Small factories and campus workshops move goods in Euro crates between benches, racks and packing lines whose heights differ. People now carry or trolley each crate and lift it by hand. They need a driverless transport robot with a lift mast and a powered crate conveyor. It fetches one crate, drives it through shared aisles, and passes it to the next station unaided.

A small firm will build it to order, about 60 a year, and fit each one out for its customer. The first customer is running a radio trial. That unit also carries a clear radio box, 80 wide, 57 high and 38 mm deep, standing free at the front with two 150 mm rod antennas on top. A depth camera must look forward and down from above the raised crate.

People walk beside the robot, so it must meet ISO 3691-4 and have stop buttons within reach on both sides. If it dies in an aisle, one person must be able to push it away. It works in dry halls on concrete.

| Need | Target or limit |
|---|---|
| Crate | Euro 600 x 400 x 200 mm, handed over at the front, short end first |
| Payload, crate included | 50 kg |
| Station heights | 650 to 1,000 mm |
| Lowest to highest station | 5 s |
| Crate handover | 5 s |
| Travel speed | 1.5 m/s |
| Aisle in which it turns round | 1,000 mm |
| Length, width, height | at most 900, 700, 1,600 mm |
| Mass without load | at most 125 kg |
| Floor faults | hollows and sills of 5 mm |
| Work on one charge | 8 h |
| Build cost | at most 18,000 euros |

The designer's answer:

**What the brief asks of the machine**

Laden, I reckon with 160 kg: about 100 kg of robot, 50 kg of payload and 10 kg in hand. The hardest moments are a stop from 1.5 m/s with people about, and the handover, when a 50 kg crate hangs half out over the front.

**Turning a tall body in a 1 m aisle**

1. *Two driven wheels on the centre line, four castors.* The robot turns on the spot, and its farthest corner, on the rear bumper, sweeps a circle of about 865 mm. Driven wheels at one end would swing the other end round on a circle of about 1.4 m. The 200 mm wheels stand 500 apart, under the two lift towers, where the width is already spent.

2. *Rigid castors, sprung drives.* Six rigid wheels would leave the drives hanging over a hollow. Springing the castors would let the mast pitch. Each drive therefore rides on two upright 16 mm shafts, with 10 mm of travel up and down. On a 150 mm swinging arm pivoted at axle height, 115 N of traction would change the wheel load by 77 N. Upright shafts avoid that.

3. *Soft springs.* At 8.4 N/mm and 32 mm of compression, each spring gives 268 N. With the drive's own weight, each wheel presses with 323 N. In a 5 mm hollow the pair still press with 2 x (323 - 42) = 562 N. Braking at 1.1 m/s² takes 160 x 1.1 = 176 N, so a friction of 0.32 is enough.

4. *Drive motors.* 0.64 N m x 20 x 0.9 = 11.5 N m, or 115 N at each wheel. Accelerating at 0.5 m/s² takes 80 N from the pair, plus about 30 N of rolling drag. At 1.5 m/s the motors turn at 2,865 rpm, below their 3,000.

**Lifting a crate that leaves by the front**

5. *A tower on each side.* With the crate's centre over the front pulleys, 490 N acts 234 mm ahead of the lift screws that hold it up. Shared by two rails, with blocks 64 mm apart, that is about 0.9 kN a block, against a rating of 11.4 kN. A single mast behind the crate would have a lever of about 600 mm. The towers are 63 mm wide and keep the body at 622.

6. *Two ball screws, one motor.* Carriage and load weigh about 65 kg, or 637 N. Through 1.8:1 belts and a 5 mm lead, the motor gives 1,230 N at 85% efficiency, of which I rate 1,000. Self-locking trapezoidal screws at 35% would need 0.80 N m, more than the motor's 0.64. Two motors would cost more and need synchronising. The price is that ball screws run back, so the motor has a spring brake. A pulse disc on each screw reveals a lost belt.

7. *Stroke.* The belts' top travels from 413 to 1,010 mm. At 100 mm/s the motor turns at 2,160 rpm. The towers' slots would allow 1,113, but a crate would then top out about 45 mm under the camera. An arm laid over the crate could be crushed there; ISO 13854 asks 120 mm. Stop blocks 176 mm long therefore end the lift 103 mm sooner, which leaves 45 + 103 = 148 mm.

**Passing the crate over**

8. *Two narrow belts, not rollers.* Belts 36 mm wide, 345 apart, carry the crate's edges and leave the middle free for the gear motor and wiring. At a friction of 0.3 the load needs 147 N, and the drive gives 190 N at 0.2 m/s. Guides 405 apart leave 2.5 mm each side of the crate. All four belt pulleys are crowned to track the belts.

**Seeing people, and not trapping them**

9. *One scanner in the nose,* looking out through a slot between the skirt at 91 mm and the hood at 125. This caps the deck height and so the castors, at 63 mm. Stopping from 1.5 m/s takes 1.5²/2.2 = 1.02 m; the protective field is 1.6 m. Only a bumper protects people at the tail, so reversing is held to 0.15 m/s.

10. *Safety edges* run under the carriage and round the conveyor. The last 150 mm down are travelled at 20 mm/s.

**Structure at 60 a year**

11. *Welded steel chassis, aluminium above.* Laser-cut S235 sheet, 3 mm thick, forms a stiff bay round the wheels; 6 mm decks carry the castors. Towers, carriage and hoods are aluminium to hold the mass down.

12. *The cost aim settles the skin and the drives.* Hoods and cladding are folded 2 mm sheet, because moulds would not pay back on 60 sets. Wheels and lift share one motor type, and the uprights are stock 40 x 80 profile.

**Power and wiring**

13. Eight lithium iron phosphate cells hold 25.6 V x 40 Ah = 1,024 Wh. They sit in the tail; the electronics fill the nose. Tower cables climb inside the uprights. An energy chain in each tower, bent to 45 mm, feeds the carriage. Cables hang in loops at the moving drives. A hold-to-run button releases the wheel brakes for pushing. Fed by the main battery alone, they would stay shut when it fails. So the release has a small battery of its own in the tail, 25.6 V x 0.6 Ah = 15 Wh, which the main one keeps full.

**Making**

- Chassis sheets: laser-cut, bent, welded, powder coated. Thin sheet takes clinch nuts; the decks are tapped.
- Hoods, cladding, channels, conveyor inner plates, guides: laser-cut and bent 5052.
- Carriers, guide bars, nut blocks, lift arms, top blocks: milled 6061, with paired seats bored in one set-up.
- Top, carriage and outer plates: laser outline, then the mill.
- Rims, conveyor pulleys, bearing housings, axles: turned.
- Uprights, bridge, beams: sawn stock, drilled and tapped.
- Belt guard: nylon powder. Slide strips and charging block: acetal.
- Bought: motors, gearboxes, ball screws, rails, bushings, belts, castors, scanner, bumper, safety edges, cells and electronics, except the small board that switches the lights, which is made to our own layout.

**Assembly and service**

1. Weld and coat the chassis.
2. Slide in each drive module from the side and set its spring.
3. Fit the floor lights, bumper and castors, then the nose electronics.
4. Build both lift columns and the lift motor on the top plate, lower the mast onto the chassis, and tighten the belts.
5. Fit the tail's switchgear and both batteries, then close the towers.
6. Build the conveyor on the bench and screw it to the carriage.
7. Fit hoods and bridge, and test.

For work on the lift belts, the carriage first rests on two red stops screwed into the uprights. A lid reaches the belts; a floor hatch lets the motor out.

**Check against the brief**

- Crate and 50 kg payload: met; the lift is rated 1,000 N against 637 N.
- Stations 650 to 1,000 mm: met; this unit serves 583 to 1,010. The antennas reach 573 and bar lower stations. A station standing ahead of the radio box leaves a gap of at least 68 mm for the crate to cross.
- Station to station in 5 s: 3.5 s plus ramps; met.
- Handover in 5 s: 600/200 = 3 s plus ramps; met at stations with a drive of their own, as our belts let go before the crate has crossed. Whether benches and racks will have one must be asked of the buyer; if not, the robot needs a device that pushes and pulls the crate across.
- 1.5 m/s: met with the lift down; 0.3 m/s with it raised.
- Aisle: met, 865 mm circle.
- Size: met; 802 long over the radio box, 622 wide, 1,450 high over the antennas.
- Mass: met on an estimate of 102 kg against 125; to be weighed.
- 5 mm hollows: met, 562 N of wheel load left.
- 5 mm sills: to be tested. At a crawl the front castors need about 297 N; the tyres grip with 323 N at a friction of 0.5, and the motors are rated for 230 N, with 600 N at peak. If the tyres slip, the springs must press harder. Sills are better crossed at 0.5 m/s.
- 8 h: to be tested. 1,024 Wh/110 W = 9.3 h, or 8.4 h with a tenth of the charge kept back, and the 110 W is an estimate; above 115 W it needs larger cells.
- Dry halls: IP 20 is specified, as there is no water to keep out; to be tested.
- ISO 3691-4: to be tested, once the performance level of each safety function has been worked out.
- Stop buttons on both sides: met, one on top of each tower, at 1,284 mm.
- Pushing by one person: to be tested, as the gearboxes drag too. The brakes also open if the main battery fails or is drained past the reserve it keeps for them: I reckon with 18 W for both brakes and the relay, and the release's own battery lasts 15 Wh/18 W = 0.8 h.
- Radio box and camera: met for stations up to 1,000 mm, where the camera's line of sight clears the front rim of a crate in its home position by about 25 mm. While a crate moves out to one of the higher stations, the crate blocks it. Whether it must see then is to be asked of the buyer; if so, it needs another place.
- Build cost: not costed; folded skins, one motor type and stock profiles serve it. All parts must be priced before release.

Other weak spots: with 80 kg on every castor, the roots of the floor's corners are estimated at 184 MPa, and S235 yields at 235. Laden and raised, the rear castors are estimated to lift at 2.2 m/s² of braking. Both need a test. Planned braking is 1.1, but if power fails the spring brakes can reach 400 N/160 kg = 2.5 m/s². How far the robot then tips must be worked out, and weaker brakes fitted if need be.

design.py (build123d, millimetres) builds the pieces and their assembly, and ends with product, the parts list, where each made piece names the folder of its shop programs. Its other words: bodies: what moves as one, the first standing still; joins: how the copies of a body hold; joints: a tree, each at 0 in the pose drawn; stops: copies that meet at the end of a range; couples: gears, screws, belts and cables; rolls: how it runs on the floor; springs: their two ends; cables: drawn only; order: each copy with the way it comes from, and how far; show: about six seconds of the product at work; along: threaded on before the wire is fixed; bends: pressed aside as the other moves; carries: the load of its use; yearly: how many are made in a year; spec: the ratings, loads, sizes and flows of such a product; drives: what moves each axis; tools: tool points with their payload; tolerances: datums, sizes and fits that matter, by piece. Part 1 of 6:

FILE: design.py
"""Driverless transport robot with a lift portal and a twin-belt conveyor for one Euro crate.

The nose points to -y. The origin is on the floor between the drive wheels. Left is -x, right is +x.
"""

import math
import re
from functools import cache

from build123d import *


# ---------------------------------------------------------------- outside
HALF_WIDTH, CLEARANCE = 311, 30
NOSE, FACET, FLANK = (37, -368), (222, -315), (248, -286)  # the creases of the hood, in plan
HOOD_T, HOOD_LOW, HOOD_TOP, HOOD_END = 2, 125, 300, 107.5
HOOD_SCREW_Y, HOOD_SCREW_Z = 122, (160, 245)
NOSE_SCREWS = [(x, z) for x in (-25, 25) for z in (241, 287)]
NOSE_LAMP_D, NOSE_LAMP_Z, DOCK_Z, DOCK_W, DOCK_H = 16, 164, 140, 11, 17
SKIRT_INSET, SKIRT_T, DECK_TOP, DECK_T = 3, 3, 91, 6
TOWER_X, TOWER_Y, TOWER_TOP = FLANK[0], 109, 1250
CLAD_T, CLAD_EDGE, SLANT_Z, SLANT_X = 2, 253, 1044, 290
CLAD_SCREW_X, CLAD_SCREW_Z = 271, [137 + 235 * k for k in range(5)]
CHANNEL_T, CHANNEL_Y, CHANNEL_END = 2, TOWER_Y - CLAD_T, 306.5
SLOT_W, SLOT_TOP = 40, 1169
BRUSH_T, BRUSH_BACK_W, BRUSH_BACK_T, BRUSH_LOW = 1.5, 10, 2, 308  # a light strip brush closes each slot
LAMP_X, LAMP_Z, CAP_SCREW_Z, CAP_LOW = 267, 1211, 1233, 1226
PANEL_HOLE, AERIAL_HOLE, SMA = 22.3, 6.5, 6.35  # EN 60947-5-1 button hole; SMA bulkhead hole and its 1/4-36 thread
COAT_ROOM = 0.2  # what the powder coat takes from a hole
STOP_AT, AERIAL_AT, POST_AT = (279, -66), (275, 50), (295, 80)
BRIDGE, BRIDGE_TOP, END_CAP_T = 20, 1415, 3  # 20 x 20 profile, slot 5
CAMERA, CAMERA_L, CAMERA_TILT, CAMERA_KNEE, CAMERA_T = 36, 40, 25, 62, 3
CAMERA_SCREW_X, CAMERA_SCREW_AT, CAMERA_START = 11, 30, 9
TAG_Y, TAG_W, TAG_LOW, TAG_SEAM, TAG_TOP, TAG_DEEP = -347, 80, 363, 390, 420, 38
TAG_BRACKET_W, TAG_T, TAG_AERIAL_X, TAG_LEAN = 70, 3, 26, 6
TAG_FOOT = [(x, -330) for x in (-22, 22)]
TAG_SCREW_X, TAG_SCREW_Z, TAG_CABLE_Y = 24, 376, -356
CRATE_W, CRATE_L, CRATE_H = 400, 600, 200  # Euro container 600 x 400
GRIP_Z, GRIP_H, GRIP_L, EYE_L, END_EYE, SIDE_GRIP, SIDE_EYE = 151, 32, 124, 33, 94, 122, 238
RIB_X, RIB_Y = (135, 168), (40, 205, 268)
EDGE_BREAK = 0.3  # on the cut edges of large sheets and plates, where a hand meets them; small ones are tumbled

# ---------------------------------------------------------------- chassis
SHEET, BAY_Y, BULKHEAD_X, FLOOR_X = 3, 107, 238, 220
FLOOR_CORNER_X, WHEEL_NOTCH_Y, WHEEL_NOTCH_R = 265, 88, 12  # the floor's corners run on past the wheels
TOP_PLATE_T, TOP_PLATE_X, TONGUE_X, TONGUE_Y = 15, 247, 306, 102
BAY_TOP = HOOD_TOP - TOP_PLATE_T
LEDGE_X, LEDGE_GAP, LEDGE_Y, WING_Z, WING_Y = 215, 70, 78, (152, 265), 133  # flanges of the bulkheads
EAR_TOP = 145  # the bulkheads' ears reach into the towers' feet and hold the cladding there
TOP_SCREWS = [(s * x, w * 89) for x in (90, 195) for s in (-1, 1) for w in (-1, 1)]
SIDE_PLATE_X, SIDE_PLATE_TOP, HORN_TOP, HORN_W = 110, 205, 275, 30
CLIP_D, CLIP_W, CLIP_T, CLIP_SCREW, CLIP_END, CLIP_HOLE = 15, 12, 1.4, 15.5, 21.5, 5.3  # P-clips
TRUNK_Z, SIDE_CLIP_Y, TOP_CLIP_X = 190, (-45, 25), (135, 220)  # the towers' cables pass under the lift belts, and rise behind them
FRONT_GROMMETS = [(x, z) for x in (-68, 68) for z in (184, 248)]
REAR_GROMMETS = [(x, 184) for x in (-76, 76)]
GROMMET_HOLE, LIGHT_HOLE, LIGHT_HOLE_AT, DROP_AT = 40, 12, (72, 48), (0, -128)
HATCH_X, HATCH_Y, HATCH_LAP, HATCH_T = 56, (0, 96), 8, 2  # the opening under the lift motor
HATCH_SCREWS = [(s * (HATCH_X + 10), y) for s in (-1, 1) for y in (HATCH_Y[0] + 12, HATCH_Y[1] - 12)]
CASTORS = [(x, y) for y in (-260, 260) for x in (-185, 185)]  # as far out as they can swivel inside the skirt
CASTOR_D, CASTOR_W, CASTOR_TRAIL, CASTOR_PLATE, CASTOR_HOLES, CASTOR_T = 63, 25, 22, 68, 54, 2.5
CASTOR_H = DECK_TOP - DECK_T
CASTOR_SCREWS = [(x + u * CASTOR_HOLES / 2, y + v * CASTOR_HOLES / 2) for x, y in CASTORS for u in (-1, 1) for v in (-1, 1)]
STRIP_L, STRIP_Z = 150, 74  # floor lights
BUMPER_T, BUMPER_Z, BUMPER_END, BUMPER_THREAD = 50, (36, 76), TOWER_Y + 1, 9  # round the rear skirt and across the back of both towers
BUMPER_SCREW_Y, BUMPER_SCREW_Z, BUMPER_LEAD_D, TAIL_DROP_AT = 150, 56, 8, (0, 312)

# ---------------------------------------------------------------- wheel drives
TRACK, WHEEL_D, WHEEL_W, RIM_D, RIM_WEB, DISH_D = 500, 200, 50, 170, 30, 150
AXLE_Z, WHEEL_X = WHEEL_D / 2, TRACK / 2 - WHEEL_W / 2
RIM_HOLES, RIM_HOLE_D, RIM_HOLE_R = 6, 36, 48
AXLE_D, KEY, KEY_L, KEY_SHAFT, KEY_HUB = 20, 6, 25, 3.5, 2.8  # DIN 6885 key 6 x 6
FLANGE, SPIGOT, BOLT_CIRCLE, FLANGE_T = 60, 50, 70, 7  # 60 mm servo flange
FLANGE_HOLES = [(u * BOLT_CIRCLE / 8**0.5, v * BOLT_CIRCLE / 8**0.5) for u in (-1, 1) for v in (-1, 1)]
GEARBOX_L, GEAR_RATIO, MOTOR_L, BRAKE_L, ENCODER_L = 57, 20, 72, 25, 16
MOTOR_SHAFT, MOTOR_SHAFT_L, MOTOR_COLLAR, MOTOR_COLLAR_L, MOTOR_TAIL, MOTOR_TAP = 14, 30, 17, 5, 10, 12  # shaft of the 60 mm servo
MOTOR_KEY, MOTOR_KEY_L, MOTOR_KEY_SHAFT, MOTOR_KEY_HUB, MOTOR_KEY_AT = 5, 20, 3, 2.3, 18  # DIN 6885 key 5 x 5
GEARBOX_X, CARRIER_WEB, PLAY = 202, 15, 0.05
# Each drive rises and falls on two upright shafts, so that neither driving nor braking changes the load on its wheel
WHEEL_TRAVEL, CARRIER_W, CARRIER_L, CARRIER_H, CARRIER_GROOVE = 10, 36, 160, 72, 66
CARRIER_X = GEARBOX_X + CARRIER_WEB - CARRIER_W / 2
GUIDE_SHAFT_D, GUIDE_SHAFT_L, GUIDE_SHAFT_Y, GUIDE_SHAFT_TAP, SHAFT_SUNK, SHAFT_SCREW_SINK = 16, 170, 52, 15, 7, 4
BUSH_D, BUSH_L, BUSH_LIP = 28, 70, 24  # linear ball bushing LM16LUU
GUIDE_BAR_T, GUIDE_FOOT_L, GUIDE_FOOT_SCREWS, GUIDE_HEAD_FRONT, GUIDE_HEAD_SCREW = 15, 196, [(u, v) for u in (-9, 9) for v in (-86, 86)], -66, 10
DROOP_RING_BORE, DROOP_RING_D, DROOP_RING_H = 15.6, 34, 5  # stretched on the shaft
GUIDE_FOOT_TOP = CLEARANCE + SHEET + GUIDE_BAR_T
GUIDE_HEAD_Z = GUIDE_FOOT_TOP + GUIDE_SHAFT_L - 2 * SHAFT_SUNK
CARRIER_LOW = GUIDE_FOOT_TOP + DROOP_RING_H + WHEEL_TRAVEL
CARRIER_TOP = CARRIER_LOW + CARRIER_H
SEAT_T, SEAT_SCREW_Y, SPRING_PILOT, PILOT_H = 6, 73, 27, 5
SEAT_TOP = CARRIER_TOP + SEAT_T
SPRING_D, SPRING_WIRE, SPRING_COILS, SPRING_FREE, SPRING_L = 36, 3.6, 6, 82, 50  # 8.4 N/mm, 268 N as fitted; with the drive's weight 323 N on each wheel
BUFFER_D, BUFFER_H, BUFFER_TAP = 15, 15, 12
CAP_T, CAP_STEM, CAP_SOCKET, PRELOAD_SCREW_L = 4, 16, 5, 30
CAP_Z = SEAT_TOP + SPRING_L
CAP_STEM_L = SPRING_L - PILOT_H - WHEEL_TRAVEL - BUFFER_H

# ---------------------------------------------------------------- lift
STROKE = 597  # the slot allows 700; the stop blocks end it here, so that an arm has room between crate and camera
UPRIGHT_AT, UPRIGHT_W, UPRIGHT_D, UPRIGHT_TOP = (270, 61), 40, 80, 1170  # 40 x 80 profile, slot 8
RAIL_SIZE, RAIL_GROOVE = 15, 1  # the rail lies in a milled groove
UPRIGHT_L, RAIL_Y = UPRIGHT_TOP - HOOD_TOP, UPRIGHT_AT[1] - UPRIGHT_D / 2 + RAIL_GROOVE
DOWEL_D, DOWEL_L, DOWELS = 6, 20, [(-15, -35), (15, -35)]  # ISO 2338; they tie each rail to both bearings of its ball screw
DOWEL_SLIP = 6.05  # pressed into the upright, they slip into the top plate and the top block
RISER_D = 22  # the towers' cables climb inside the uprights
CORES = [UPRIGHT_AT[1] - UPRIGHT_W / 2, UPRIGHT_AT[1] + UPRIGHT_W / 2]
SLOT_8, SLOT_5 = (8, 4.5, 20, 12.2, 8.8), (5, 1.8, 11.5, 6.3, 4.8)  # mouth, lip, width, depth, floor
CHANNEL_SCREW_Z = (400, 800)
RAIL_L, RAIL_PITCH, RAIL_HOLES, RAIL_H, BLOCK_HOLES = 866, 60, 15, 28, 26  # size 15 profile rail
RAIL_Z = HOOD_TOP + UPRIGHT_L / 2
RAIL_HOLE_AT = [(k - (RAIL_HOLES - 1) / 2) * RAIL_PITCH for k in range(RAIL_HOLES)]
NUT_BAR_W, NUT_BAR_T = 12, 5
SCREW_AT, SCREW_D, LEAD, SCREW_FOOT, SCREW_L = (277, -56), 16, 5, 288, 884
PULLEY_JOURNAL, SCREW_KEY, SCREW_KEY_L, SCREW_KEY_SHAFT, SCREW_KEY_HUB = 10, 3, 18, 1.8, 1.4  # DIN 6885 key 3 x 3
NUT_D, NUT_FLOAT, NUT_CIRCLE, NUT_ANGLES = 28, 0.3, 38, (45, 90, 135, 225, 270, 315)  # DIN 69051 flanged nut
NUT_HOLES = [(NUT_CIRCLE / 2 * math.cos(math.radians(a)), NUT_CIRCLE / 2 * math.sin(math.radians(a))) for a in NUT_ANGLES]
BEARING_BORE, BEARING_D, BEARING_B, BEARING_LIP = 12, 28, 8, 23  # 6001 and 7001
TIGHT_SEAT = BEARING_D - 0.01  # M7
HOUSING_D, HOUSING_H, HOUSING_PILOT, HOUSING_PILOT_H, HOUSING_SCREW = 58, 19, 34, 3, 15
HOUSING_HOLES = [(u * HOUSING_SCREW, v * HOUSING_SCREW) for u in (-1, 1) for v in (-1, 1)]
TOP_BLOCK_T, TOP_BLOCK_FRONT, TOP_BEARING_D, TOP_SCREW_Y = 20, -90, 26, 40  # 6000 bearing
LIFT_ARM_T, LIFT_ARM_X, LIFT_ARM_H, LIFT_ARM_Z, BLOCK_Z = 12, (242, 306), 120, 375, 32  # fully raised, the arm stays 137 under the slot's end
LIFT_ARM_Y = RAIL_Y - RAIL_H - LIFT_ARM_T / 2
BLOCK_SCREWS = [(UPRIGHT_AT[0] + u * BLOCK_HOLES / 2, b * BLOCK_Z + v * BLOCK_HOLES / 2) for b in (-1, 1) for u in (-1, 1) for v in (-1, 1)]
NUT_BLOCK_W, NUT_BLOCK_L, NUT_BLOCK_H, NUT_BLOCK_Z, NUT_BLOCK_SCREW = 48, 72, 30, 352, 19
BUFFER_AT, LIMIT_AT = (291, -16), (264, LIFT_ARM_Y - 2)
STOP_BLOCK_T, STOP_BLOCK_Y, STOP_BLOCK_SCREWS, UPPER_LIMIT_X = 16, -81, (-3, 17), -17  # the upper stop meets the nut block, far from the slot; x from the ball screw
STOP_BLOCK_LOW = NUT_BLOCK_Z + NUT_BLOCK_H + STROKE + BUFFER_H
SERVICE_LIFT, SERVICE_STOP = 500, (8.4, 16, 20)  # for work on the lift's drive the carriage rests on two sleeves, at this lift
DUCT_X, DUCT_Y = 293, (14, 64)  # the way of the energy chain's cable through the top block
CHAIN_X, CHAIN_W, CHAIN_H, CHAIN_ROOM, CHAIN_R, CHAIN_PITCH = 298, 14, 15, (8, 10), 45, 20  # energy chains; their bend is 7.5 diameters of the cable
CHAIN_BEND_Z, CHAIN_END_Z, CHAIN_END_SCREW_Z, ANCHOR_Z, ANCHOR_L, ANCHOR_SCREW, ANCHOR_T = 395, (400, 432), (408, 424), 1117, 44, 12, 3
LIFT_ARM_BACK = LIFT_ARM_Y + LIFT_ARM_T / 2
CHAIN_Y = LIFT_ARM_BACK + 1 + CHAIN_H / 2  # the moving leg; the fixed one hangs beside the upright
CHAIN_LEAD_Z = 450  # where its cable passes the slot
PITCH, MOTOR_TEETH, SCREW_TEETH, LIFT_BELT_TEETH, LIFT_BELT_W, BELT_ANGLE = 5, 20, 36, 148, 9, 22.5  # HTD 5M
LIFT_BELT_C = SCREW_AT[0] / math.cos(math.radians(BELT_ANGLE))
LIFT_MOTOR_Y = SCREW_AT[1] + SCREW_AT[0] * math.tan(math.radians(BELT_ANGLE))
LIFT_BELT_Z, SCREW_PULLEY_Z = (232, 243), (225, 250)
MOTOR_PLATE_T, MOTOR_POST_D, MOTOR_POST_L, MOTOR_POSTS = 5, 18, 60, [(x, y) for x in (-58, 58) for y in (-62, 14)]
MOTOR_PLATE_Z = BAY_TOP - MOTOR_POST_L - MOTOR_PLATE_T
# Two draw screws pull the motor to the rear; it is free to 1.2 each way across, so both belts take the same tension
TAKE_UP, POST_SLOT_W, POST_POCKET_W, POST_POCKET_DEEP = (-12, 4), 8.4, 21, 7  # the posts' travel along y
DRAW_X, DRAW_Z, DRAW_TAB_Y, DRAW_TAB_W = 45, 266, 39, 20
DISC_D, DISC_ROOT, DISC_T, DISC_LOBES = 56, 28, 2, 4  # a pulse disc over each screw's pulley shows that its belt drives it
BELT_SENSOR_R, BELT_SENSOR_L, BELT_SENSOR_GAP, BELT_LEAD_AT = 23, 60, 1, (260, -90)  # in front of each ball screw; its lead goes down beside it
HORN_HOLE_AT = (BELT_LEAD_AT[1], 262)  # and through the side plate
SERVICE_X, SERVICE_Y, SERVICE_LAP, SERVICE_T = 36, (-24, 78), 11, 2  # the opening over the motor's pulley
SERVICE_SCREWS = [(s * (SERVICE_X + 6), y) for s in (-1, 1) for y in (SERVICE_Y[0] + 9, SERVICE_Y[1] - 9)]

# ---------------------------------------------------------------- carriage and conveyor
CARRIAGE_X, CARRIAGE_Y, CARRIAGE_LOW, CARRIAGE_TOP = 241, 100, 307, 319
CARRIAGE_WINDOW, EDGE_L, EDGE_W, EDGE_H = (105, -60, 40), 470, 12, 5  # safety edges under the plate's front and rear rim
CHEEK_X, CHEEK_T, CHEEK_L, CHEEK_TOP, GROOVE_PLAY = 229, 15, 160, 430, 0.1
CHEEK_SCREW_Z, CHEEK_FOOT_Y, CHEEK_FOOT_H, CHEEK_FOOT_HOLE = (-32, -9, 9, 32), (-70, -50, 50, 70), 24, 7
BELT_X, BELT_W, BELT_T, PULLEY_D, PULLEY_W, PULLEY_Y, PULLEY_Z = 172.5, 36, 3, 52, 38, 290, 384
BELT_TOP = PULLEY_Z + PULLEY_D / 2 + BELT_T
BEAM, BEAM_WALL, BEAM_Y, BEAM_BOLT_Y = 40, 4, (-170, 250), (-155, -75, 55, 220)
OUTER_ENDS = (-60, 40)  # the outer plates leave the stretch beside the cheeks free, so that they slide off sideways
INNER_X, OUTER_X, INNER_T, OUTER_T = BELT_X - BEAM / 2, BELT_X + BEAM / 2, 4, 10
LEG_Y, FOOT_W, BELLY_Z, FOOT_SCREW_X, FOOT_SCREW_Y = 90, 30, 350, 136, 65
PLATE_LOW = PULLEY_Z - PULLEY_D / 2
CROSS_BAR, CROSS_BAR_Y, STOW_X = 16, 280, 100  # the black bar under the conveyor's front; the rear one, which carries the service stops
RIM_EDGE, SIDE_EDGE_Y, GUARD_EDGE_L, GUARD_EDGE_X = (10, 20), (105, PULLEY_Y), 120, 236  # safety edges all round the conveyor's underside, 12 lower than anything on it
SLEEVE_D, LEAD_HOLE_D, LEAD_HOLE_Z = 10, 16, 340
IDLER_AXLE_L, IDLER_SLOT_W, IDLER_SLOT_END, JACK_AT, JACK_L = 56, 12.2, 14, 22, 25  # a jack screw in each end of the axle sets tension and tracking
CROWN, CROWN_LAND = 0.4, 14  # the pulleys fall away to both edges, which keeps the belts on; ISO 22
SLIDE_L, SLIDE_T, SLIDE_SCREW_Y = 510, 6, (-155, 10, 190)
SHAFT_D, SHAFT_X, FLAT, DRIVE_TEETH, DRIVE_BELT_TEETH, DRIVE_BELT_W, DRIVE_BELT_C = 12, (-OUTER_X - 16, OUTER_X + 39), 0.7, 24, 54, 15, 75  # HTD 5M
GEARMOTOR_Z, GEARMOTOR_D, GEARMOTOR_L, GEARHEAD_D, GEARHEAD_L, GEARMOTOR_PILOT = 381, 54, 170, 42, 52, 22
GEARMOTOR_Y = -PULLEY_Y + math.sqrt(DRIVE_BELT_C**2 - (PULLEY_Z - GEARMOTOR_Z) ** 2)
GEARMOTOR_HOLES = [(u * 12, v * 12) for u in (-1, 1) for v in (-1, 1)]
GEAR_PLATE_L, GEAR_PLATE_H, GEAR_PLATE_T, GEAR_TAKE_UP = 72, 40, 4, 2.5  # the gear motor slides this far each way to tighten its belt
GEAR_PLATE_SCREWS, GEARMOTOR_X = [(u * 28.5, v * 7) for u in (-1, 1) for v in (-1, 1)], OUTER_X - GEAR_PLATE_T
YOKE_L, YOKE_W, YOKE_D, YOKE_GAP, YOKE_CLEAR, YOKE_H, YOKE_SINK = 70, 27, 37, 46, 30, 40, 5  # it carries the gear motor's shaft beyond the pulley
GUIDE_X, GUIDE_T, GUIDE_Z, GUIDE_KNEE, GUIDE_FLARE, FLARE_L = OUTER_X + OUTER_T, 3, (416, 444), -285, 20, 30
GUARD_W, GUARD_H, GUARD_T, GUARD_ENDS = 44, 52, 2.5, (-316, -173)
GUARD_Y, GUARD_Z, GUARD_SCREW = -261, (GEARMOTOR_Z + PULLEY_Z) / 2, 6
EYE_Y, EYE_Z, EYE_SCREW, EYE, REFLECTOR_T = 252, 430, 11, 30, 8  # the crate sensors and their reflectors
JUNCTION_AT, JUNCTION_SCREW = (0, 70), 42  # between the belts, open to the top

# ---------------------------------------------------------------- electrics
SHELF_Z, SHELF_T, SHELF_INSET, SHELF_LIP_X, SHELF_LIP_TOP = 126, 3, 4, 200, 152
SHELF_TOP = SHELF_Z + SHELF_T
SHELF_SCREWS, SHELF_POSTS = [(x, 143) for x in (-140, -40, 40, 140)], [(-22, -217), (22, -217)]
SCANNER_Y, SCANNER_W, SCANNER_L, SCANNER_Z, SCANNER_HEAD, SCAN_HOLE = -288, 102, 106, (72, 131, 224), 94, 100
SCANNER_SCREWS, SCANNER_BRACKET_W, SCANNER_BRACKET_T = [(x, z) for x in (-22, 22) for z in (155, 205)], 66, 2
SCANNER_BACK = SCANNER_Y + SCANNER_L / 2
DOCK_SCREWS, TAIL_SENSOR_AT, TAIL_SENSOR_NOTCH = [(0, -357), (0, -348)], (60, 10), (16, 113)  # the tail's sensor stands this far aside and back
WALL_UNIT_Z, WALL_UNIT_SCREW, CONTROLLER_X = 216, 52, (-206, -125, 206)
RELAY_AT, RELAY_HOLES = (133, 178), [(-33, 0), (33, 0)]  # the brake release relay
FAN_AT, FAN, FAN_T, FAN_BORE, FAN_HUB, FAN_PITCH, FAN_BLADES = (144, 237), 60, 25, 57, 31, 50, 7  # it draws the nose's air out into the wheel bay
INLETS, INLET_W, INLET_PITCH = [(-140, -148, 16, 40), (150, -271, 14, 30)], 5, 10  # rows of slots in the shelf: x, y, number, length
PC_AT, PC_SIZE, PC_HOLES = (-140, -240), (150, 105, 55), [(u, v) for u in (-60, 60) for v in (-60, 60)]
GYRO_AT, GYRO_HOLES = (95, -305), [(-21, 0), (21, 0)]
DIN_AT, DIN_L, DIN_SCREW = (157, -235), 170, 75  # EN 60715 rail 35 x 7.5
DIN_X = {"Safety controller": 99, "Sensor converter": 146, "Computer converter": 186, "Terminal block": 224}  # air rises between them
BOARD_AT, BOARD_SIZE, BOARD_POST = (0, -172), (84, 56, 1.6), 10
BOARD_PLUG = (24, 20)  # its six plugs stand in two rows
BOARD_HOLES = [(u * 37, v * 23) for u in (-1, 1) for v in (-1, 1)]
BATTERY_Y, CELLS, CELL, POLE_Y, POLE_H, CASE_T, CASE_TOP = 214, 8, (27, 148, 130), 55, 4, 2, 248
SEPARATOR_T, LINER_T = 0.5, 1  # insulation between the cells, and under and before them
CELL_PITCH = CELL[0] + SEPARATOR_T
CELL_X = [(k - (CELLS - 1) / 2) * CELL_PITCH for k in range(CELLS)]
TRAY_TOP = DECK_TOP + CASE_T
CELL_Z = TRAY_TOP + LINER_T
POLE_Z, BUSBAR_T = CELL_Z + CELL[2] + POLE_H, 2
END_PAD, CASE_Y, CASE_FOOT_X = 4, 77.5, 139
TRAY_H, TRAY_GAP = CASE_TOP - CASE_T - 1 - DECK_TOP, 1  # the walls of the tray's two halves close both ends of the cover
CASE_X = CELL_X[-1] + CELL[0] / 2 + END_PAD + CASE_T
CASE_SCREWS = [(x, BATTERY_Y + v) for x in (-129, 129) for v in (-54, 54)]
MONITOR_HOLES = [(x, v) for x in (-62, 62) for v in (-30, 40)]
CONTACTORS, CONTACTOR_SCREW = [(-190, 152), (-190, 206)], 30
FUSE_AT, SPLITTER_AT, PRECHARGE_AT, POWER_SCREW = (165, 175), (212, 175), (-185, 258), 38
RELEASE_BATTERY_AT = (185, 258)  # it opens the wheel brakes when the main battery is dead
TAIL_Y, TAIL_W, TAIL_TOP = -NOSE[1] - HOOD_T, 66, 292
TAIL_FOOT, TAIL_SCREWS = [(-20, 344), (20, 344)], [(-22, 282), (22, 282)]
SWITCH_Z, SWITCH_SCREW, SWITCH_HOLE, SWITCH_FOOT = 236, 25, 26, 5
RESET_AT, RELEASE_AT = (-60, 338), (-LAMP_X, LAMP_Z)  # the reset button on the tail; the brake release at hand height, on the back of the left tower
RESET_BARREL = 19  # barrel thread, major diameter
RESET_HEAD = 22  # head diameter
RESET_HEAD_H = 2  # head height
RESET_BUTTON = 14.5  # button diameter
RESET_RAISE = 0.3  # how far the button stands above the head
RESET_TRAVEL = 2.5  # button travel
RESET_THREAD_L = 16  # threaded length behind the panel's front
RESET_DEPTH = 30  # depth behind the panel's front, without the tabs
RESET_TABS = [[-4.75, 0], [0, 0], [4.75, 0]]  # tabs' places, x and y
RESET_TAB_L = 7  # tab length
RESET_NUT = 22  # nut across flats
RESET_PANEL = 2  # panel thickness for which the nut is drawn
RESET_RING = []  # diameter of the light ring, on lit sizes
CHARGE_Z, CHARGE_W, CHARGE_H, CHARGE_T, CHARGE_SCREW = 155, 46, 94, 10, 40
CONTACT_W, CONTACT_H, CONTACT_T, CONTACT_Z, CONTACT_SUNK, CONTACT_BOSS = 36, 16, 8, (-22, 0, 22), 5, 10  # minus, pilot and plus
VENTS, VENT_PITCH, VENT_Z = 7, 16, 230

# ---------------------------------------------------------------- standard threads
THREAD_PITCH = {3: 0.5, 4: 0.7, 5: 0.8, 6: 1, 8: 1.25}
THROUGH = {3: 3.4, 4: 4.5, 5: 5.5, 6: 6.6, 8: 9}  # ISO 273 medium
CAP_HEAD = {3: 5.5, 4: 7, 5: 8.5, 6: 10, 8: 13}
SOCKET = {3: 2.5, 4: 3, 5: 4, 6: 5, 8: 6}
CLINCH = {4: (5.4, 7.9, 2), 5: (6.4, 8.7, 2), 6: (8.7, 11, 4)}  # shank, body, height
M4_CLINCH, M5_CLINCH, M6_CLINCH = (CLINCH[d][0] for d in (4, 5, 6))  # their holes

SIDES = (-1, 1)
UP, DOWN, FRONT, REAR, LEFT, RIGHT = (0, 0, 1), (0, 0, -1), (0, -1, 0), (0, 1, 0), (-1, 0, 0), (1, 0, 0)
CUT = Mode.SUBTRACT


# ================================================================ features that many pieces share
def seat(x, y, z, out=UP, x_dir=None):
    """A place on a face, with its z pointing out of it."""
    return Location(Plane((x, y, z), x_dir=x_dir or (UP if out[0] else RIGHT), z_dir=out))


def level(points, z, out=UP):
    return [seat(x, y, z, out) for x, y in points]


def across(side):
    return (side, 0, 0)


def rect(u0, u1, v0, v1, radius=0, mode=Mode.ADD):
    with Locations(((u0 + u1) / 2, (v0 + v1) / 2)):
        if radius:
            RectangleRounded(abs(u1 - u0), abs(v1 - v0), radius, mode=mode)
        else:
            Rectangle(abs(u1 - u0), abs(v1 - v0), mode=mode)


def circles(d, points, mode=CUT):
    with Locations(*points):
        Circle(d / 2, mode=mode)


def block(x0, x1, y0, y1, z0, z1, mode=Mode.ADD):
    with Locations(((x0 + x1) / 2, (y0 + y1) / 2, (z0 + z1) / 2)):
        Box(abs(x1 - x0), abs(y1 - y0), abs(z1 - z0), mode=mode)


def rod(d, z0, z1, mode=Mode.ADD):
    with Locations((0, 0, (z0 + z1) / 2)):
        Cylinder(d / 2, abs(z1 - z0), mode=mode)


def holes(d, depth, seats):
    with Locations(*seats):
        rod(d, -depth, 0, CUT)


def drilled(d, depth, seats):
    """Blind holes that end in the drill's point."""
    holes(d, depth, seats)
    with Locations(*seats):
        with Locations((0, 0, -depth - 0.15 * d)):
            Cone(0, d / 2, 0.3 * d, mode=CUT)


def tapped(d, depth, seats):
    """Blind threads, drilled three pitches deeper."""
    holes(d, depth, seats)
    holes(d - THREAD_PITCH[d], depth + 3 * THREAD_PITCH[d], seats)


def lead_in(d, seats, size=0.5):
    """A chamfer at the mouth of a bore."""
    with Locations(*seats):
        with Locations((0, 0, -size / 2)):
            Cone(d / 2, d / 2 + size, size, mode=CUT)


def lathe(profile):
    """The half section through (diameter, z) points, to revolve about z."""
    return Face(Wire.make_polygon([(d / 2, 0, z) for d, z in profile]))


def shifted(points, distance):
    """An open line of points moved to its left, with mitred corners."""
    points = [Vector(*p) for p in points]
    normals = [Vector(a.Y - b.Y, b.X - a.X).normalized() for a, b in zip(points, points[1:])]
    mitres = [normals[0], *((a + b) / (1 + a.dot(b)) for a, b in zip(normals, normals[1:])), normals[-1]]
    return [p + m * distance for p, m in zip(points, mitres)]


def rounded_at(face, corners):
    for point, radius in corners:
        face = face.fillet_2d(radius, [face.vertices().sort_by_distance(point)[0]])
    return face


def folded(points, t):
    """The section of a bent sheet that lies to the left of the points; inside radii equal the thickness."""
    a, b = shifted(points, 0), shifted(points, t)
    lefts = [(q - p).cross(r - q).Z > 0 for p, q, r in zip(a, a[1:], a[2:])]
    corners = [(p, 2 * t if left else t) for p, left in zip(a[1:], lefts)] + [(p, t if left else 2 * t) for p, left in zip(b[1:], lefts)]
    return rounded_at(Face(Wire.make_polygon(a + b[::-1])), corners)


def mirrored(part):
    with BuildPart() as twin:
        add(part)
        mirror(about=Plane.YZ, mode=Mode.REPLACE)
    return twin.part


def plan(inset, end):
    """The line round one end of the body, from its left flank to its right one."""
    half = [NOSE, FACET, FLANK, (FLANK[0], -end)]
    return [(p.X, p.Y) for p in shifted([(-x, y) for x, y in half[::-1]] + half, inset)]


def plan_face(inset, end, radius):
    points = plan(inset, end)
    return rounded_at(Face(Wire.make_polygon(points)), [(p, radius) for p in points[1:-1]])


def on_facet(side, inset, z):
    """The middle of a long facet of the front end; z points outward, x along it."""
    a, b = (Vector(side * x, y) for x, y in plan(inset, BAY_Y)[4:6])
    along = (b - a).normalized() * side
    return Location(Plane((a + b) / 2 + Vector(0, 0, z), x_dir=along, z_dir=(along.Y, -along.X, 0)))


HALF_TURN = Rot(0, 0, 180)  # pieces of the tail are built like those of the nose, and turned round


def turned_round(points):
    return [(-x, -y) for x, y in points]


def spread(at, points):
    return [(at[0] + u, at[1] + v) for u, v in points]


def both(points):
    return [(s * x, y) for s in SIDES for x, y in points]


# ================================================================ welded chassis
GUIDE_FOOT_BOLTS = both(spread((CARRIER_X, 0), GUIDE_FOOT_SCREWS))


@cache
def make_floor():
    """Its corners are welded to the bulkheads right to their ends, and back them where the castors' load pulls on the skirts."""
    with BuildPart() as floor:
        with BuildSketch():
            rect(-FLOOR_CORNER_X, FLOOR_CORNER_X, SHEET - BAY_Y, BAY_Y - SHEET)
            for s in SIDES:
                rect(s * FLOOR_X, s * HALF_WIDTH, -WHEEL_NOTCH_Y, WHEEL_NOTCH_Y, WHEEL_NOTCH_R, CUT)
            rect(-HATCH_X, HATCH_X, *HATCH_Y, 10, CUT)
            circles(M4_CLINCH, HATCH_SCREWS)
            circles(THROUGH[6], GUIDE_FOOT_BOLTS)
        extrude(amount=SHEET)
    return floor.part


@cache
def make_floor_hatch():
    """With it off, the lift motor is unscrewed from its plate and comes out downward with its pulley."""
    with BuildPart() as hatch:
        with BuildSketch():
            rect(-HATCH_X - 20, HATCH_X + 20, HATCH_Y[0] - HATCH_LAP, HATCH_Y[1] + HATCH_LAP, 8)
            circles(THROUGH[4], HATCH_SCREWS)
        extrude(amount=HATCH_T)
    return hatch.part


@cache
def make_side_plate():
    y, low = BAY_Y - SHEET, CLEARANCE + SHEET
    with BuildPart() as plate:
        with BuildSketch(Plane.YZ):
            rect(-y, y, low, HORN_TOP)
            rect(HORN_W - y, y - HORN_W, SIDE_PLATE_TOP, HOOD_TOP, 10, CUT)  # the lift belts pass here
            rect(-42, 42, AXLE_Z - 44, AXLE_Z + 56, 15, CUT)  # the drive motor rises and falls here
            circles(THROUGH[5], [(y, TRUNK_Z - CLIP_SCREW) for y in SIDE_CLIP_Y])
            circles(LIGHT_HOLE, [HORN_HOLE_AT])
        extrude(amount=SHEET / 2, both=True)
    return plate.part


def bulkhead(ledge_from, cuts):
    """A cross wall, with ledges for the top plate, wings for the hood and ears for the cladding; its outer face is at y = -BAY_Y."""
    wing, top = FLANK[0] - HOOD_T, BAY_TOP - 8
    with BuildPart() as wall:
        with BuildSketch(Plane.XZ.offset(BAY_Y)):
            rect(-BULKHEAD_X, BULKHEAD_X, CLEARANCE, top)
            rect(-CHANNEL_END, CHANNEL_END, CLEARANCE, EAR_TOP)
            circles(M4_CLINCH, both([(CLAD_SCREW_X, CLAD_SCREW_Z[0])]))
        extrude(amount=-SHEET)
        with BuildSketch(Plane.YZ.offset(ledge_from)):
            add(folded([(-LEDGE_Y, BAY_TOP), (-BAY_Y, BAY_TOP), (-BAY_Y, top)], SHEET))
        extrude(amount=LEDGE_X - ledge_from)
        with BuildSketch(Plane.XY.offset(WING_Z[0])):
            add(folded([(wing, -WING_Y), (wing, SHEET - BAY_Y), (BULKHEAD_X, SHEET - BAY_Y)], SHEET))
        extrude(amount=WING_Z[1] - WING_Z[0])
        mirror(about=Plane.YZ)
        holes(M6_CLINCH, SHEET, [seat(x, y, BAY_TOP) for x, y in TOP_SCREWS if y < 0])
        holes(M4_CLINCH, SHEET, [seat(s * wing, -HOOD_SCREW_Y, z, across(s)) for s in SIDES for z in HOOD_SCREW_Z])
        for d, points in cuts:
            holes(d, SHEET, [seat(x, -BAY_Y, z, FRONT) for x, z in points])
    return wall.part


WALL_UNIT_SCREWS = [(x, WALL_UNIT_Z + s * WALL_UNIT_SCREW) for x in (*CONTROLLER_X, 0) for s in SIDES] + spread(RELAY_AT, RELAY_HOLES)
FAN_HOLES = [(u * FAN_PITCH / 2, v * FAN_PITCH / 2) for u in SIDES for v in SIDES]
FAN_SCREWS = spread(FAN_AT, FAN_HOLES)
GUIDE_HEAD_BOLTS = both([(CARRIER_X + s * GUIDE_HEAD_SCREW, GUIDE_HEAD_Z + GUIDE_BAR_T / 2) for s in SIDES])
DRAW_SCREWS = both([(DRAW_X, DRAW_Z)])


@cache
def make_front_bulkhead():
    return bulkhead(0, [(GROMMET_HOLE, FRONT_GROMMETS), (LIGHT_HOLE, [LIGHT_HOLE_AT]), (FAN_BORE, [FAN_AT]), (M4_CLINCH, WALL_UNIT_SCREWS + FAN_SCREWS), (M5_CLINCH, SHELF_SCREWS)])


@cache
def make_rear_bulkhead():
    """The lift motor's posts hang in the gap between its ledges."""
    return bulkhead(LEDGE_GAP, [(GROMMET_HOLE, REAR_GROMMETS), (LIGHT_HOLE, [(-LIGHT_HOLE_AT[0], LIGHT_HOLE_AT[1])]), (THROUGH[6], GUIDE_HEAD_BOLTS),
                                (POST_SLOT_W, DRAW_SCREWS)])


def deck(cuts):
    with BuildPart() as plate:
        with BuildSketch():
            add(plan_face(SKIRT_INSET + SKIRT_T, BAY_Y, SKIRT_T))
            for d, points in [(6, [p for p in CASTOR_SCREWS if p[1] < 0]), *cuts]:
                circles(d, points)
        extrude(amount=DECK_T)
    return plate.part


CONTACTOR_SCREWS = [(x + s * CONTACTOR_SCREW, y) for x, y in CONTACTORS for s in SIDES]
POWER_SCREWS = [(x, y + s * POWER_SCREW) for x, y in (FUSE_AT, SPLITTER_AT) for s in SIDES] + [p for at in (PRECHARGE_AT, RELEASE_BATTERY_AT) for p in spread(at, both([(POWER_SCREW, 0)]))]
TAIL_SENSOR_SCREWS = spread(TAIL_SENSOR_AT, DOCK_SCREWS)


@cache
def make_front_deck():
    return deck([(SCAN_HOLE, [(0, SCANNER_Y)]), (THROUGH[6], SHELF_POSTS), (LIGHT_HOLE, [DROP_AT])])


@cache
def make_rear_deck():
    return deck([(5, turned_round(CASE_SCREWS + CONTACTOR_SCREWS + POWER_SCREWS + TAIL_FOOT)), (THROUGH[3], TAIL_SENSOR_SCREWS), (LIGHT_HOLE, turned_round([TAIL_DROP_AT]))])


@cache
def make_skirt(dressed=True):
    """Dressed: with the edges of both rims broken, as it leaves the grinder."""
    with BuildPart() as skirt:
        with BuildSketch():
            add(folded(plan(SKIRT_INSET, BAY_Y), SKIRT_T))
        extrude(amount=DECK_TOP - CLEARANCE)
        if dressed:
            chamfer(skirt.edges().filter_by(Plane.XY), EDGE_BREAK)
    return skirt.part


def bumper_seats(inset):
    """Where the bumper's screws pass the skirt; z points outward."""
    return [at for s in SIDES for at in (seat(s * (FLANK[0] - inset), -BUMPER_SCREW_Y, BUMPER_SCREW_Z, across(s)), on_facet(s, SKIRT_INSET, BUMPER_SCREW_Z) * Pos(0, 0, SKIRT_INSET - inset))]


@cache
def make_rear_skirt(dressed=True):
    with BuildPart() as skirt:
        add(make_skirt(dressed))
        holes(THROUGH[5], SKIRT_T, [Pos(0, 0, -CLEARANCE) * at for at in bumper_seats(SKIRT_INSET)])
        holes(BUMPER_LEAD_D + 1, SKIRT_T, [seat(0, NOSE[1] + SKIRT_INSET, BUMPER_SCREW_Z - CLEARANCE, FRONT)])
    return skirt.part


# ================================================================ hoods
def hood_wall(low):
    with BuildPart() as wall:
        with BuildSketch(Plane.XY.offset(low)):
            add(folded(plan(0, HOOD_END), HOOD_T))
        extrude(amount=HOOD_TOP - low)
        holes(THROUGH[4], HOOD_T, [seat(s * FLANK[0], -HOOD_SCREW_Y, z, across(s)) for s in SIDES for z in HOOD_SCREW_Z])
    return wall.part


@cache
def make_front_hood():
    with BuildPart() as hood:
        add(hood_wall(HOOD_LOW))
        with BuildSketch(Plane.XZ.offset(-NOSE[1])):
            circles(THROUGH[4], NOSE_SCREWS, Mode.ADD)
            circles(NOSE_LAMP_D + 0.3, [(0, NOSE_LAMP_Z)], Mode.ADD)
            rect(-DOCK_W / 2, DOCK_W / 2, DOCK_Z - DOCK_H / 2, DOCK_Z + DOCK_H / 2, 2)
        extrude(amount=-HOOD_T, mode=CUT)
    return hood.part


@cache
def make_rear_hood():  # closed down to the skirt
    with BuildPart() as hood:
        add(hood_wall(DECK_TOP + 2))
        with BuildSketch(Plane.XZ.offset(-NOSE[1])):
            circles(THROUGH[4], TAIL_SCREWS, Mode.ADD)
            circles(SWITCH_HOLE + 4, [(0, SWITCH_Z)], Mode.ADD)
            with Locations((0, CHARGE_Z)):
                RectangleRounded(CHARGE_W + 3, CHARGE_H + 3, 5)
        extrude(amount=-HOOD_T, mode=CUT)
        with BuildSketch(*[Plane(on_facet(s, 0, VENT_Z)) for s in SIDES]):
            with GridLocations(VENT_PITCH, 0, VENTS, 1):
                SlotOverall(70, 5, rotation=90)
        extrude(amount=-HOOD_T, mode=CUT)
        facet = Plane(on_facet(1, 0, DECK_TOP))
        with BuildSketch(facet):  # the tail's docking sensor looks out here
            along = (TAIL_SENSOR_AT[0] - facet.origin.X) / facet.x_dir.X
            rect(along - TAIL_SENSOR_NOTCH[0] / 2, along + TAIL_SENSOR_NOTCH[0] / 2, -5, TAIL_SENSOR_NOTCH[1] - DECK_TOP, 2)
        extrude(amount=-HOOD_T, mode=CUT)
    return hood.part


def hood_lid(cuts):
    with BuildPart() as lid:
        with BuildSketch():
            add(plan_face(HOOD_T, HOOD_END, HOOD_T))
            for d, points in cuts:
                circles(d, points)
        extrude(amount=HOOD_T)
    return lid.part


@cache
def make_front_lid():
    return hood_lid([(M4_CLINCH, TAG_FOOT), (8, [(0, TAG_CABLE_Y)])])


@cache
def make_rear_lid():
    return hood_lid([(RESET_BARREL + 0.2, turned_round([RESET_AT]))])


TAG_Y_MIDDLE = TAG_Y - TAG_DEEP / 2


@cache
def make_tag_bracket():
    with BuildPart() as bracket:
        with BuildSketch(Plane.YZ):
            add(folded([(TAG_Y - 32, TAG_TOP), (TAG_Y, TAG_TOP), (TAG_Y, HOOD_TOP), (TAG_Y + 25, HOOD_TOP)], TAG_T))
        extrude(amount=TAG_BRACKET_W / 2, both=True)
        holes(THROUGH[4], TAG_T, [seat(x, y, HOOD_TOP, DOWN) for x, y in TAG_FOOT])
        holes(THROUGH[4], TAG_T, [seat(s * TAG_SCREW_X, TAG_Y, TAG_SCREW_Z, FRONT) for s in SIDES])
        holes(AERIAL_HOLE + COAT_ROOM, TAG_T, [seat(s * TAG_AERIAL_X, TAG_Y_MIDDLE, TAG_TOP, DOWN) for s in SIDES])
    return bracket.part


# ================================================================ wheel drives
@cache
def make_wheel_rim():
    with BuildPart() as rim:
        revolve(lathe([(AXLE_D + 1, 0), (RIM_D - 2, 0), (RIM_D, 1), (RIM_D, WHEEL_W - 1), (RIM_D - 2, WHEEL_W), (DISH_D + 2, WHEEL_W), (DISH_D, WHEEL_W - 1),
                       (DISH_D, RIM_WEB), (AXLE_D, RIM_WEB), (AXLE_D, 0.5)]), Axis.Z)
        with PolarLocations(RIM_HOLE_R, RIM_HOLES, 30):
            rod(RIM_HOLE_D, 0, RIM_WEB, CUT)
        block(0, AXLE_D / 2 + KEY_HUB, -KEY / 2, KEY / 2, 0, RIM_WEB, CUT)
    return rim.part


GUIDE_SHAFTS = [(0, s * GUIDE_SHAFT_Y) for s in SIDES]
BUSH_SEAT = BUSH_L + 0.2


@cache
def make_wheel_carrier():
    """Stands on z = 0, with x pointing to the wheel; the gearbox lies in its groove."""
    face, axle = GEARBOX_X - CARRIER_X, AXLE_Z - CARRIER_LOW
    with BuildPart() as carrier:
        with BuildSketch():
            Rectangle(CARRIER_W, CARRIER_L)
            rect(-CARRIER_W, face, -CARRIER_GROOVE / 2, CARRIER_GROOVE / 2, mode=CUT)
            circles(BUSH_LIP, GUIDE_SHAFTS)
        extrude(amount=CARRIER_H)
        holes(BUSH_D, BUSH_SEAT, level(GUIDE_SHAFTS, CARRIER_H))  # H7; the spring seat shuts the bushings in
        lead_in(BUSH_D, level(GUIDE_SHAFTS, CARRIER_H))
        tapped(5, 12, [seat(0, s * SEAT_SCREW_Y, CARRIER_H) for s in SIDES])
        holes(SPIGOT, CARRIER_WEB, [seat(face, 0, axle, LEFT)])
        lead_in(SPIGOT, [seat(face, 0, axle, LEFT)])
        holes(THROUGH[6], CARRIER_WEB, [seat(face, y, axle + z, LEFT) for y, z in FLANGE_HOLES])
    return carrier.part


def guide_bar(front, rear):
    """Holds one end of both shafts; its pockets open to +z."""
    with BuildPart() as bar:
        block(-CARRIER_W / 2, CARRIER_W / 2, front, rear, 0, GUIDE_BAR_T)
        holes(GUIDE_SHAFT_D, SHAFT_SUNK, level(GUIDE_SHAFTS, GUIDE_BAR_T))  # H7 for the shafts' g6
        lead_in(GUIDE_SHAFT_D, level(GUIDE_SHAFTS, GUIDE_BAR_T))
        holes(THROUGH[6], GUIDE_BAR_T, level(GUIDE_SHAFTS, GUIDE_BAR_T))
        holes(11, SHAFT_SCREW_SINK, level(GUIDE_SHAFTS, 0, DOWN))
    return bar.part


@cache
def make_guide_foot():
    with BuildPart() as foot:
        add(guide_bar(-GUIDE_FOOT_L / 2, GUIDE_FOOT_L / 2))
        holes(6, GUIDE_BAR_T, level(GUIDE_FOOT_SCREWS, GUIDE_BAR_T))
    return foot.part


@cache
def make_guide_head():
    """Built upside down; its rear end is screwed to the bulkhead."""
    with BuildPart() as head:
        add(guide_bar(GUIDE_HEAD_FRONT, BAY_Y - SHEET))
        holes(8, GUIDE_BAR_T, [seat(0, 0, GUIDE_BAR_T)])  # preload screw
        tapped(6, 16, [seat(s * GUIDE_HEAD_SCREW, BAY_Y - SHEET, GUIDE_BAR_T / 2, REAR) for s in SIDES])
    return head.part


@cache
def make_spring_seat():
    with BuildPart() as spring_seat:
        with BuildSketch():
            RectangleRounded(CARRIER_W, CARRIER_L, 3)
            circles(BUSH_LIP - 4, GUIDE_SHAFTS)
            circles(THROUGH[5], [(0, s * SEAT_SCREW_Y) for s in SIDES])
        extrude(amount=SEAT_T)
        rod(SPRING_PILOT, SEAT_T, SEAT_T + PILOT_H)
    return spring_seat.part


@cache
def make_spring_cap():
    with BuildPart() as cap:
        revolve(lathe([(0, -CAP_STEM_L), (CAP_STEM - 1, -CAP_STEM_L), (CAP_STEM, 0.5 - CAP_STEM_L), (CAP_STEM, -PILOT_H - 3), (SPRING_PILOT - 2, -PILOT_H - 3), (SPRING_PILOT, -PILOT_H - 2), (SPRING_PILOT, 0),
                       (SPRING_D + 2, 0), (SPRING_D + 2, CAP_T - 0.5), (SPRING_D + 1, CAP_T), (0, CAP_T)]), Axis.Z)
        holes(8.2, CAP_SOCKET, [seat(0, 0, CAP_T)])  # the preload screw's tip stands in here
        tapped(4, BUFFER_TAP, [seat(0, 0, -CAP_STEM_L, DOWN)])
    return cap.part


@cache
def make_spring():
    with BuildPart() as spring:
        rod(SPRING_D, 0, SPRING_L)
        rod(SPRING_D - 2 * SPRING_WIRE, 0, SPRING_L, CUT)
    return spring.part


# ================================================================ lift
MOTOR_POST_AT = spread((0, LIFT_MOTOR_Y), MOTOR_POSTS)
CORE_AT = [(UPRIGHT_AT[0], y) for y in CORES]
DOWEL_AT = spread(UPRIGHT_AT, DOWELS)
TOP_SINK, BLOCK_SINK = 7, 4.5  # depths of counterbores
BELT_SENSORS = both([(SCREW_AT[0], SCREW_AT[1] - BELT_SENSOR_R)])
TOP_CLIP_SCREWS = both([(x, UPRIGHT_AT[1] - CLIP_SCREW) for x in TOP_CLIP_X])

CHANNEL_TAB_Y, CHANNEL_TAB_L = (36, 80), 18  # the channels' feet
CHANNEL_FEET = [(TOWER_X - 11, s * y) for s in SIDES for y in (CHANNEL_TAB_Y[0] + 8, CHANNEL_TAB_Y[1] - 8)]
SERVICE_Z = CARRIAGE_LOW + SERVICE_LIFT - SERVICE_STOP[1] / 2


@cache
def make_top_plate():
    post_ways = spread((0, sum(TAKE_UP) / 2), MOTOR_POST_AT)
    with BuildPart() as plate:
        with BuildSketch():
            rect(-TOP_PLATE_X, TOP_PLATE_X, -BAY_Y, BAY_Y)
            rect(-TONGUE_X, TONGUE_X, -TONGUE_Y, TONGUE_Y, 4)
            rect(-SERVICE_X, SERVICE_X, *SERVICE_Y, 10, CUT)
            circles(BEARING_LIP, both([SCREW_AT]))
            circles(5, both(spread(SCREW_AT, HOUSING_HOLES)) + TOP_CLIP_SCREWS)
            circles(4, both([BUFFER_AT] + CHANNEL_FEET) + SERVICE_SCREWS)
            circles(8, both([LIMIT_AT]) + BELT_SENSORS)
            circles(THROUGH[6], TOP_SCREWS)
            circles(THROUGH[8], both(CORE_AT + [BELT_LEAD_AT]))
            circles(DOWEL_SLIP, both(DOWEL_AT))
            circles(RISER_D, both([UPRIGHT_AT]))
            with Locations(*post_ways):
                SlotCenterToCenter(TAKE_UP[1] - TAKE_UP[0], POST_SLOT_W, rotation=90, mode=CUT)
        extrude(amount=TOP_PLATE_T)
        with BuildSketch(Plane.XY.offset(TOP_PLATE_T)):
            with Locations(*post_ways):
                SlotCenterToCenter(TAKE_UP[1] - TAKE_UP[0], POST_POCKET_W, rotation=90)
        extrude(amount=-POST_POCKET_DEEP, mode=CUT)
        holes(11, TOP_SINK, level(TOP_SCREWS, TOP_PLATE_T))
        pilots = level(both([SCREW_AT]), 0, DOWN)
        holes(HOUSING_PILOT, HOUSING_PILOT_H, pilots)
        lead_in(HOUSING_PILOT, pilots)
        lead_in(RISER_D, level(both([UPRIGHT_AT]), 0, DOWN))
    return plate.part


@cache
def make_service_lid():
    """The lift's brake acts through its belts, and the screws run back without them. So first both service stops are screwed into the
    uprights, the carriage is lowered onto them, and the main switch is locked off. Then this comes off, the motor is slid to the
    front, and with the washer off its pulley the belts lift off."""
    with BuildPart() as lid:
        with BuildSketch():
            rect(-SERVICE_X - SERVICE_LAP, SERVICE_X + SERVICE_LAP, SERVICE_Y[0] - 5, SERVICE_Y[1] + 5, 6)
            circles(THROUGH[4], SERVICE_SCREWS)
        extrude(amount=SERVICE_T)
    return lid.part


def t_slot(slot):
    """A T-slot whose mouth lies on the x axis; it goes in toward -y."""
    mouth, lip, width, depth, floor = slot
    half = [(mouth / 2, 1), (mouth / 2, -lip), (width / 2, -lip), (width / 2, (width - floor) / 2 - depth), (floor / 2, -depth)]
    return Face(Wire.make_polygon([(-x, y) for x, y in half] + half[::-1]))


@cache
def upright_section():
    w, d = UPRIGHT_W / 2, UPRIGHT_D / 2
    with BuildSketch() as section:
        RectangleRounded(UPRIGHT_W, UPRIGHT_D, 4)
        with Locations(Location((0, d), 0), Location((0, -d), 180), *[Location((s * w, y), -90 * s) for s in SIDES for y in (-w, w)]):
            add(t_slot(SLOT_8), mode=CUT)
        Polygon((17, -7), (17, 7), (11, 9), (7, 13), (-7, 13), (-11, 9), (-17, 7), (-17, -7), (-11, -9), (-7, -13), (7, -13), (11, -9), align=None, mode=CUT)
        circles(8 - THREAD_PITCH[8], [(0, -w), (0, w)])
    return section.sketch


@cache
def bridge_section():
    with BuildSketch() as section:
        RectangleRounded(BRIDGE, BRIDGE, 1.5)
        with PolarLocations(BRIDGE / 2, 4):
            add(t_slot(SLOT_5), rotation=-90, mode=CUT)
        circles(5 - THREAD_PITCH[5], [(0, 0)])
    return section.sketch


UPRIGHT_TAP, POST_TAP = 22, 16
UPRIGHT_WEB = UPRIGHT_W - 2 * SLOT_8[3]  # between the floors of two slots
SERVICE_THREAD = seat(UPRIGHT_WEB / 2, -UPRIGHT_W / 2, SERVICE_Z - HOOD_TOP, RIGHT)


@cache
def make_upright():
    with BuildPart() as upright:
        extrude(upright_section(), amount=UPRIGHT_L)
        holes(8, UPRIGHT_TAP, [seat(0, s * UPRIGHT_W / 2, z, out) for s in SIDES for z, out in ((0, DOWN), (UPRIGHT_L, UP))])
        holes(8, UPRIGHT_WEB, [SERVICE_THREAD])
        drilled(DOWEL_D, DOWEL_L / 2 + 3, level(DOWELS, 0, DOWN) + level(DOWELS, UPRIGHT_L))
        block(-RAIL_SIZE / 2 - PLAY, RAIL_SIZE / 2 + PLAY, -UPRIGHT_D, RAIL_GROOVE - UPRIGHT_D / 2, 0, UPRIGHT_L, CUT)
    return upright.part


@cache
def make_nut_bar():
    with BuildPart() as bar:
        with BuildSketch():
            Rectangle(RAIL_L, NUT_BAR_W)
            circles(4, [(x, 0) for x in RAIL_HOLE_AT])
        extrude(amount=NUT_BAR_T)
    return bar.part


@cache
def make_bearing_housing():
    top, floor = HOUSING_PILOT_H, HOUSING_PILOT_H - 2 * BEARING_B
    pilot = HOUSING_PILOT - PLAY
    with BuildPart() as housing:
        revolve(lathe([(BEARING_LIP, -HOUSING_H), (HOUSING_D - 1, -HOUSING_H), (HOUSING_D, 0.5 - HOUSING_H), (HOUSING_D, 0), (pilot, 0), (pilot, top - 0.8), (pilot - 1, top - 0.3),
                       (BEARING_D + 1, top - 0.3), (BEARING_D, top - 0.8), (BEARING_D, floor), (BEARING_LIP, floor)]), Axis.Z)
        holes(THROUGH[5], HOUSING_H, [seat(x, y, 0) for x, y in HOUSING_HOLES])
        holes(THROUGH[8], HOUSING_H, [seat(0, -BELT_SENSOR_R, 0)])
    return housing.part


@cache
def make_pulse_disc():
    """Lies between the ball screw's shoulder and its pulley, and is driven by the journal's flat."""
    with BuildPart() as disc:
        with BuildSketch() as bore:
            Circle(PULLEY_JOURNAL / 2 + 0.1)
            rect(PULLEY_JOURNAL / 2 - JOURNAL_FLAT + 0.1, PULLEY_JOURNAL, -PULLEY_JOURNAL, PULLEY_JOURNAL, mode=CUT)
        with BuildSketch() as outline:
            Circle(DISC_D / 2)
            with PolarLocations(DISC_D / 2, DISC_LOBES, 180 / DISC_LOBES):
                SlotOverall(DISC_D - DISC_ROOT, 18, mode=CUT)
        extrude(outline.sketch, amount=DISC_T)
        extrude(bore.sketch, amount=DISC_T, mode=CUT)
    return disc.part
